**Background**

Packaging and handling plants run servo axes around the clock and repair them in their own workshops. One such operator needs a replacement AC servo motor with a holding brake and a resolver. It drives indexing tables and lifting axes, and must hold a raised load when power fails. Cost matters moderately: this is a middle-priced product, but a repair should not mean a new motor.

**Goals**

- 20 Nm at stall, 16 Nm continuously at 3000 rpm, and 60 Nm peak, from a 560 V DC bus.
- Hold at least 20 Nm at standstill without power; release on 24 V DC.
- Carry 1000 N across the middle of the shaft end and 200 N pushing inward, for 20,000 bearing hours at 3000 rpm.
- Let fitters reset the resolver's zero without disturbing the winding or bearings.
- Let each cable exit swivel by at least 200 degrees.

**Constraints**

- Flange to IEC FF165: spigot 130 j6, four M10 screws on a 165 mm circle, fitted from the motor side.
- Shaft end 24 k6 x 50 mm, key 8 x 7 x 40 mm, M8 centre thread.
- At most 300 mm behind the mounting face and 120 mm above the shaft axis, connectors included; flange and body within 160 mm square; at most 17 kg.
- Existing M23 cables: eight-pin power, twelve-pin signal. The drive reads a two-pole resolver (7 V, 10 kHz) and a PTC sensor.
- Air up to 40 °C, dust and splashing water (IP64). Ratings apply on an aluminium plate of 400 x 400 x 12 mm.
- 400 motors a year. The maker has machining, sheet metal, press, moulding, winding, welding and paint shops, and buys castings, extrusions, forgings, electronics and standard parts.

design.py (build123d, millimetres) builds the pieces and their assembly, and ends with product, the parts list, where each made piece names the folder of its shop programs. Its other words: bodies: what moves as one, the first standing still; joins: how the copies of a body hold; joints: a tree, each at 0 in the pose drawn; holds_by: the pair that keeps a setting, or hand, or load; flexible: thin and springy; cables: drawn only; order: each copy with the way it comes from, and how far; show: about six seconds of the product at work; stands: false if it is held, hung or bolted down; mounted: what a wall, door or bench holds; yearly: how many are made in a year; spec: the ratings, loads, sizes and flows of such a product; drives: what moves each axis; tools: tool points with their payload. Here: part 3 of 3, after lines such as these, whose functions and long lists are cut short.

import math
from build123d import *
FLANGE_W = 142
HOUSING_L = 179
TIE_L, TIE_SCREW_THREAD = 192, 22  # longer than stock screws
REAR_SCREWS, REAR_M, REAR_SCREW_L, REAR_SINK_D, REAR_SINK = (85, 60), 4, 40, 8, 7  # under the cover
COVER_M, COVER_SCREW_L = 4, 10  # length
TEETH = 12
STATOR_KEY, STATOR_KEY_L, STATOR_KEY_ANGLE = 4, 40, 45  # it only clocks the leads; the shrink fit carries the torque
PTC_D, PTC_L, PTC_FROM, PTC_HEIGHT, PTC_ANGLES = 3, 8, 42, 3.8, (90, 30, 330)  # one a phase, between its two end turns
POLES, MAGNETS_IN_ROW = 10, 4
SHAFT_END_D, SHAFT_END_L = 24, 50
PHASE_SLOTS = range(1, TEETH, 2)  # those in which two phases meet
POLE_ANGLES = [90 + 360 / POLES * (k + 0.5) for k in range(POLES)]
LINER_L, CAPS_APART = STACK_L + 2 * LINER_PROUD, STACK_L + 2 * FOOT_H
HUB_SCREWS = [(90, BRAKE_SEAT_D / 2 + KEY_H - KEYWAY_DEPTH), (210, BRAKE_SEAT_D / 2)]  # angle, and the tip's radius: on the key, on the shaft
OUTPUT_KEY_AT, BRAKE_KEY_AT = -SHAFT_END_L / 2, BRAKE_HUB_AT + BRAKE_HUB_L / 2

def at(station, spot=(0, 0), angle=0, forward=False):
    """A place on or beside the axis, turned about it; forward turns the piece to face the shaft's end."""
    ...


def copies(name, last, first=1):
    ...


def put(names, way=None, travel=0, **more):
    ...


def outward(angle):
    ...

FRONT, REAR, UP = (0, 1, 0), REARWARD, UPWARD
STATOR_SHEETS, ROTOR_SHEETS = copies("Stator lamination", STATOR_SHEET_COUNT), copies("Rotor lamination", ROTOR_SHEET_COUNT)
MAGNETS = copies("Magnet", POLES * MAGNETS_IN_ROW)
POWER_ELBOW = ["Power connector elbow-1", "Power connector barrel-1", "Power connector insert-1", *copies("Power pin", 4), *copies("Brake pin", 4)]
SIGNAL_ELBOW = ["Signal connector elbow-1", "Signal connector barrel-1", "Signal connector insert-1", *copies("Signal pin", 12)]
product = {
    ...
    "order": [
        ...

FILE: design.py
        {"group": "housing with stator", "steps": [
            put("Housing-1"),
            {"group": "wound stator", "steps": [
                put(STATOR_SHEETS[0]), *[put(sheet, REAR, 1) for sheet in STATOR_SHEETS[1:]],
                put(copies("Slot liner", TEETH), REAR, LINER_L + 5),
                put(copies("End cap", TEETH), FRONT, 10), put(copies("End cap", 2 * TEETH, TEETH + 1), REAR, 10),
                put(copies("Coil", TEETH), in_place="wound"),
                put(copies("Slot wedge", TEETH), FRONT, 145), put(copies("Phase separator", len(PHASE_SLOTS)), FRONT, 150),
                put(copies("PTC sleeve", 3), REAR, 20),
                *[put(f"PTC sensor-{k}", outward(angle), 20) for k, angle in enumerate(PTC_ANGLES, 1)],
                put("Connection board-1", REAR, 10), put(copies("Slot resin", 2 * TEETH), in_place="poured"),
                put("Stator key-1", outward(STATOR_KEY_ANGLE), 5)]},
            put("@wound stator", REAR, HOUSING_L), put("Stator stop pin-1", outward(270), 12)]},
        put("@housing with stator", REAR, 20),
        {"group": "rotor with shield", "steps": [
            put("Shaft-1"), put("Balance ring-1", REAR, 210),
            {"group": "rotor core", "steps": [put(ROTOR_SHEETS[0]), *[put(sheet, REAR, 1) for sheet in ROTOR_SHEETS[1:]]]},
            put("@rotor core", REAR, 205),
            *[put(magnet, outward(POLE_ANGLES[k % POLES]), 10) for k, magnet in enumerate(MAGNETS)],
            put("Balance ring-2", REAR, 85), put("Rotor band-1", in_place="wound"),
            put(["Front bearing inner ring-1", "Front bearing outer ring-1"], FRONT, 85),
            put("Brake key-1", UP, 30), put("Brake armature-1", REAR, 80),
            {"group": "shield with brake", "steps": [
                put("Rear shield-1"), put("Dowel-2", FRONT, 15), put("Dowel-3", REAR, 15), put(copies("Lead sleeve", 2), REAR, 20),
                put("Brake field body-1", FRONT, 20), put(copies("Brake screw", 3), REAR, 15),
                put("Toothed washer-1", FRONT, 15), put("Earth lug-1", FRONT, 15), put("Earth screw-1", FRONT, 15),
                put(["Rear bearing inner ring-1", "Rear bearing outer ring-1"], REAR, 25),
                put("Resolver carrier-1", REAR, 15), put(copies("Carrier screw", 3), REAR, 30), put("Body O-ring-2", FRONT, 20)]},
            put("@shield with brake", REAR, 70), put("Bearing circlip-1", REAR, 45),  # pressed on by the inner ring
            # The brake's gap lies open all round: the shaft is pushed rearward through its bearing's play, as the wave washer
            # will hold it, and the hub is slid up to a feeler gauge and locked
            *[put(f"Hub screw-{k}", outward(angle), 30) for k, (angle, _) in enumerate(HUB_SCREWS, 1)]]},
        # The magnets pull hard sideways: the rotor goes in between the centres of a fixture, whose quill passes through
        # the flange, and stays there until both bearings are seated and the tie screws are tight
        put("@rotor with shield", REAR, 250), put(copies("Tie screw", 4), REAR, TIE_L + 10), put("Shaft seal-1", FRONT, 65),
        put(["Power lead potting-1", "Signal lead potting-1"], in_place="poured"),
        put("Resolver rotor-1", REAR, 35), put("Lock washer-1", REAR, 12), put("Resolver nut-1", REAR, 10),
        put("Resolver stator-1", REAR, 35),
        put(copies("Resolver clamp", 3), REAR, 15), put(copies("Clamp screw", 3), REAR, 15),
        put("Rear O-ring-1", REAR, 45), put("Rear housing-1", REAR, 45), put(copies("Rear housing screw", 4), REAR, REAR_SCREW_L + 10),
        put(copies("Plinth gasket", 2), UP, 20), put("Plinth-1", UP, 20), put(copies("Plinth screw", 4), UP, 25),
        put(copies("Lead bush", 2), UP, 25), put(copies("Connector gasket", 2), UP, 5),
        # A receptacle comes in one piece, and its elbow is swivelled aside to reach the screws
        *[put([f"{kind} connector base-1", f"{kind} connector ring-1"], UP, 10) for kind in ("Power", "Signal")],
        put(copies("Connector screw", 8), UP, 20),
        put(POWER_ELBOW, UP, 15), put(SIGNAL_ELBOW, UP, 45), put(copies("Barrel O-ring", 2), REAR, 20),
        {"group": "cover", "steps": [put("Cover-1"), put("Cover O-ring-1", FRONT, 10)]},
        put("@cover", REAR, 15), put(copies("Cover screw", 4), REAR, COVER_SCREW_L + 10),
        put("Output key-1", UP, 10), put("Rating label-1", (1, 0, 0), 5), put("Warning label-1", UP, 15), put("Dust cap-1", REAR, 20),
    ],
    "show": [
        {"move": {"power swivel": -120, "signal swivel": 120}, "seconds": 1},
        {"move": {"shaft": 1080}, "seconds": 2, "steady": True},
        {"move": {"shaft": 810}, "seconds": 0.7}, {"move": {"shaft": 900}, "seconds": 0.5}, {"move": {"shaft": 0}, "seconds": 1.3},
        {"move": {"power swivel": 0, "signal swivel": 0}, "seconds": 1},
    ],
    "stands": False,
    "mounted": ["Flange-1"],
    "spec": {
        "size": [FLANGE_W, None, None],
        "grams": 14700,
        "volts": 400, "watts": 5000, "ip": 64,
        "mates": [["Flange-1", "PCD 165"], ["Shaft-1", "M8"]],
        "loads": [{"on": "Shaft-1", "newtons": 1000, "way": (0, 0, -1), "at": at(OUTPUT_KEY_AT).position},
                  {"on": "Shaft-1", "newtons": 200, "way": REAR, "at": at(-SHAFT_END_L).position},
                  {"joint": "shaft", "newton_metres": 60}],
    },
}
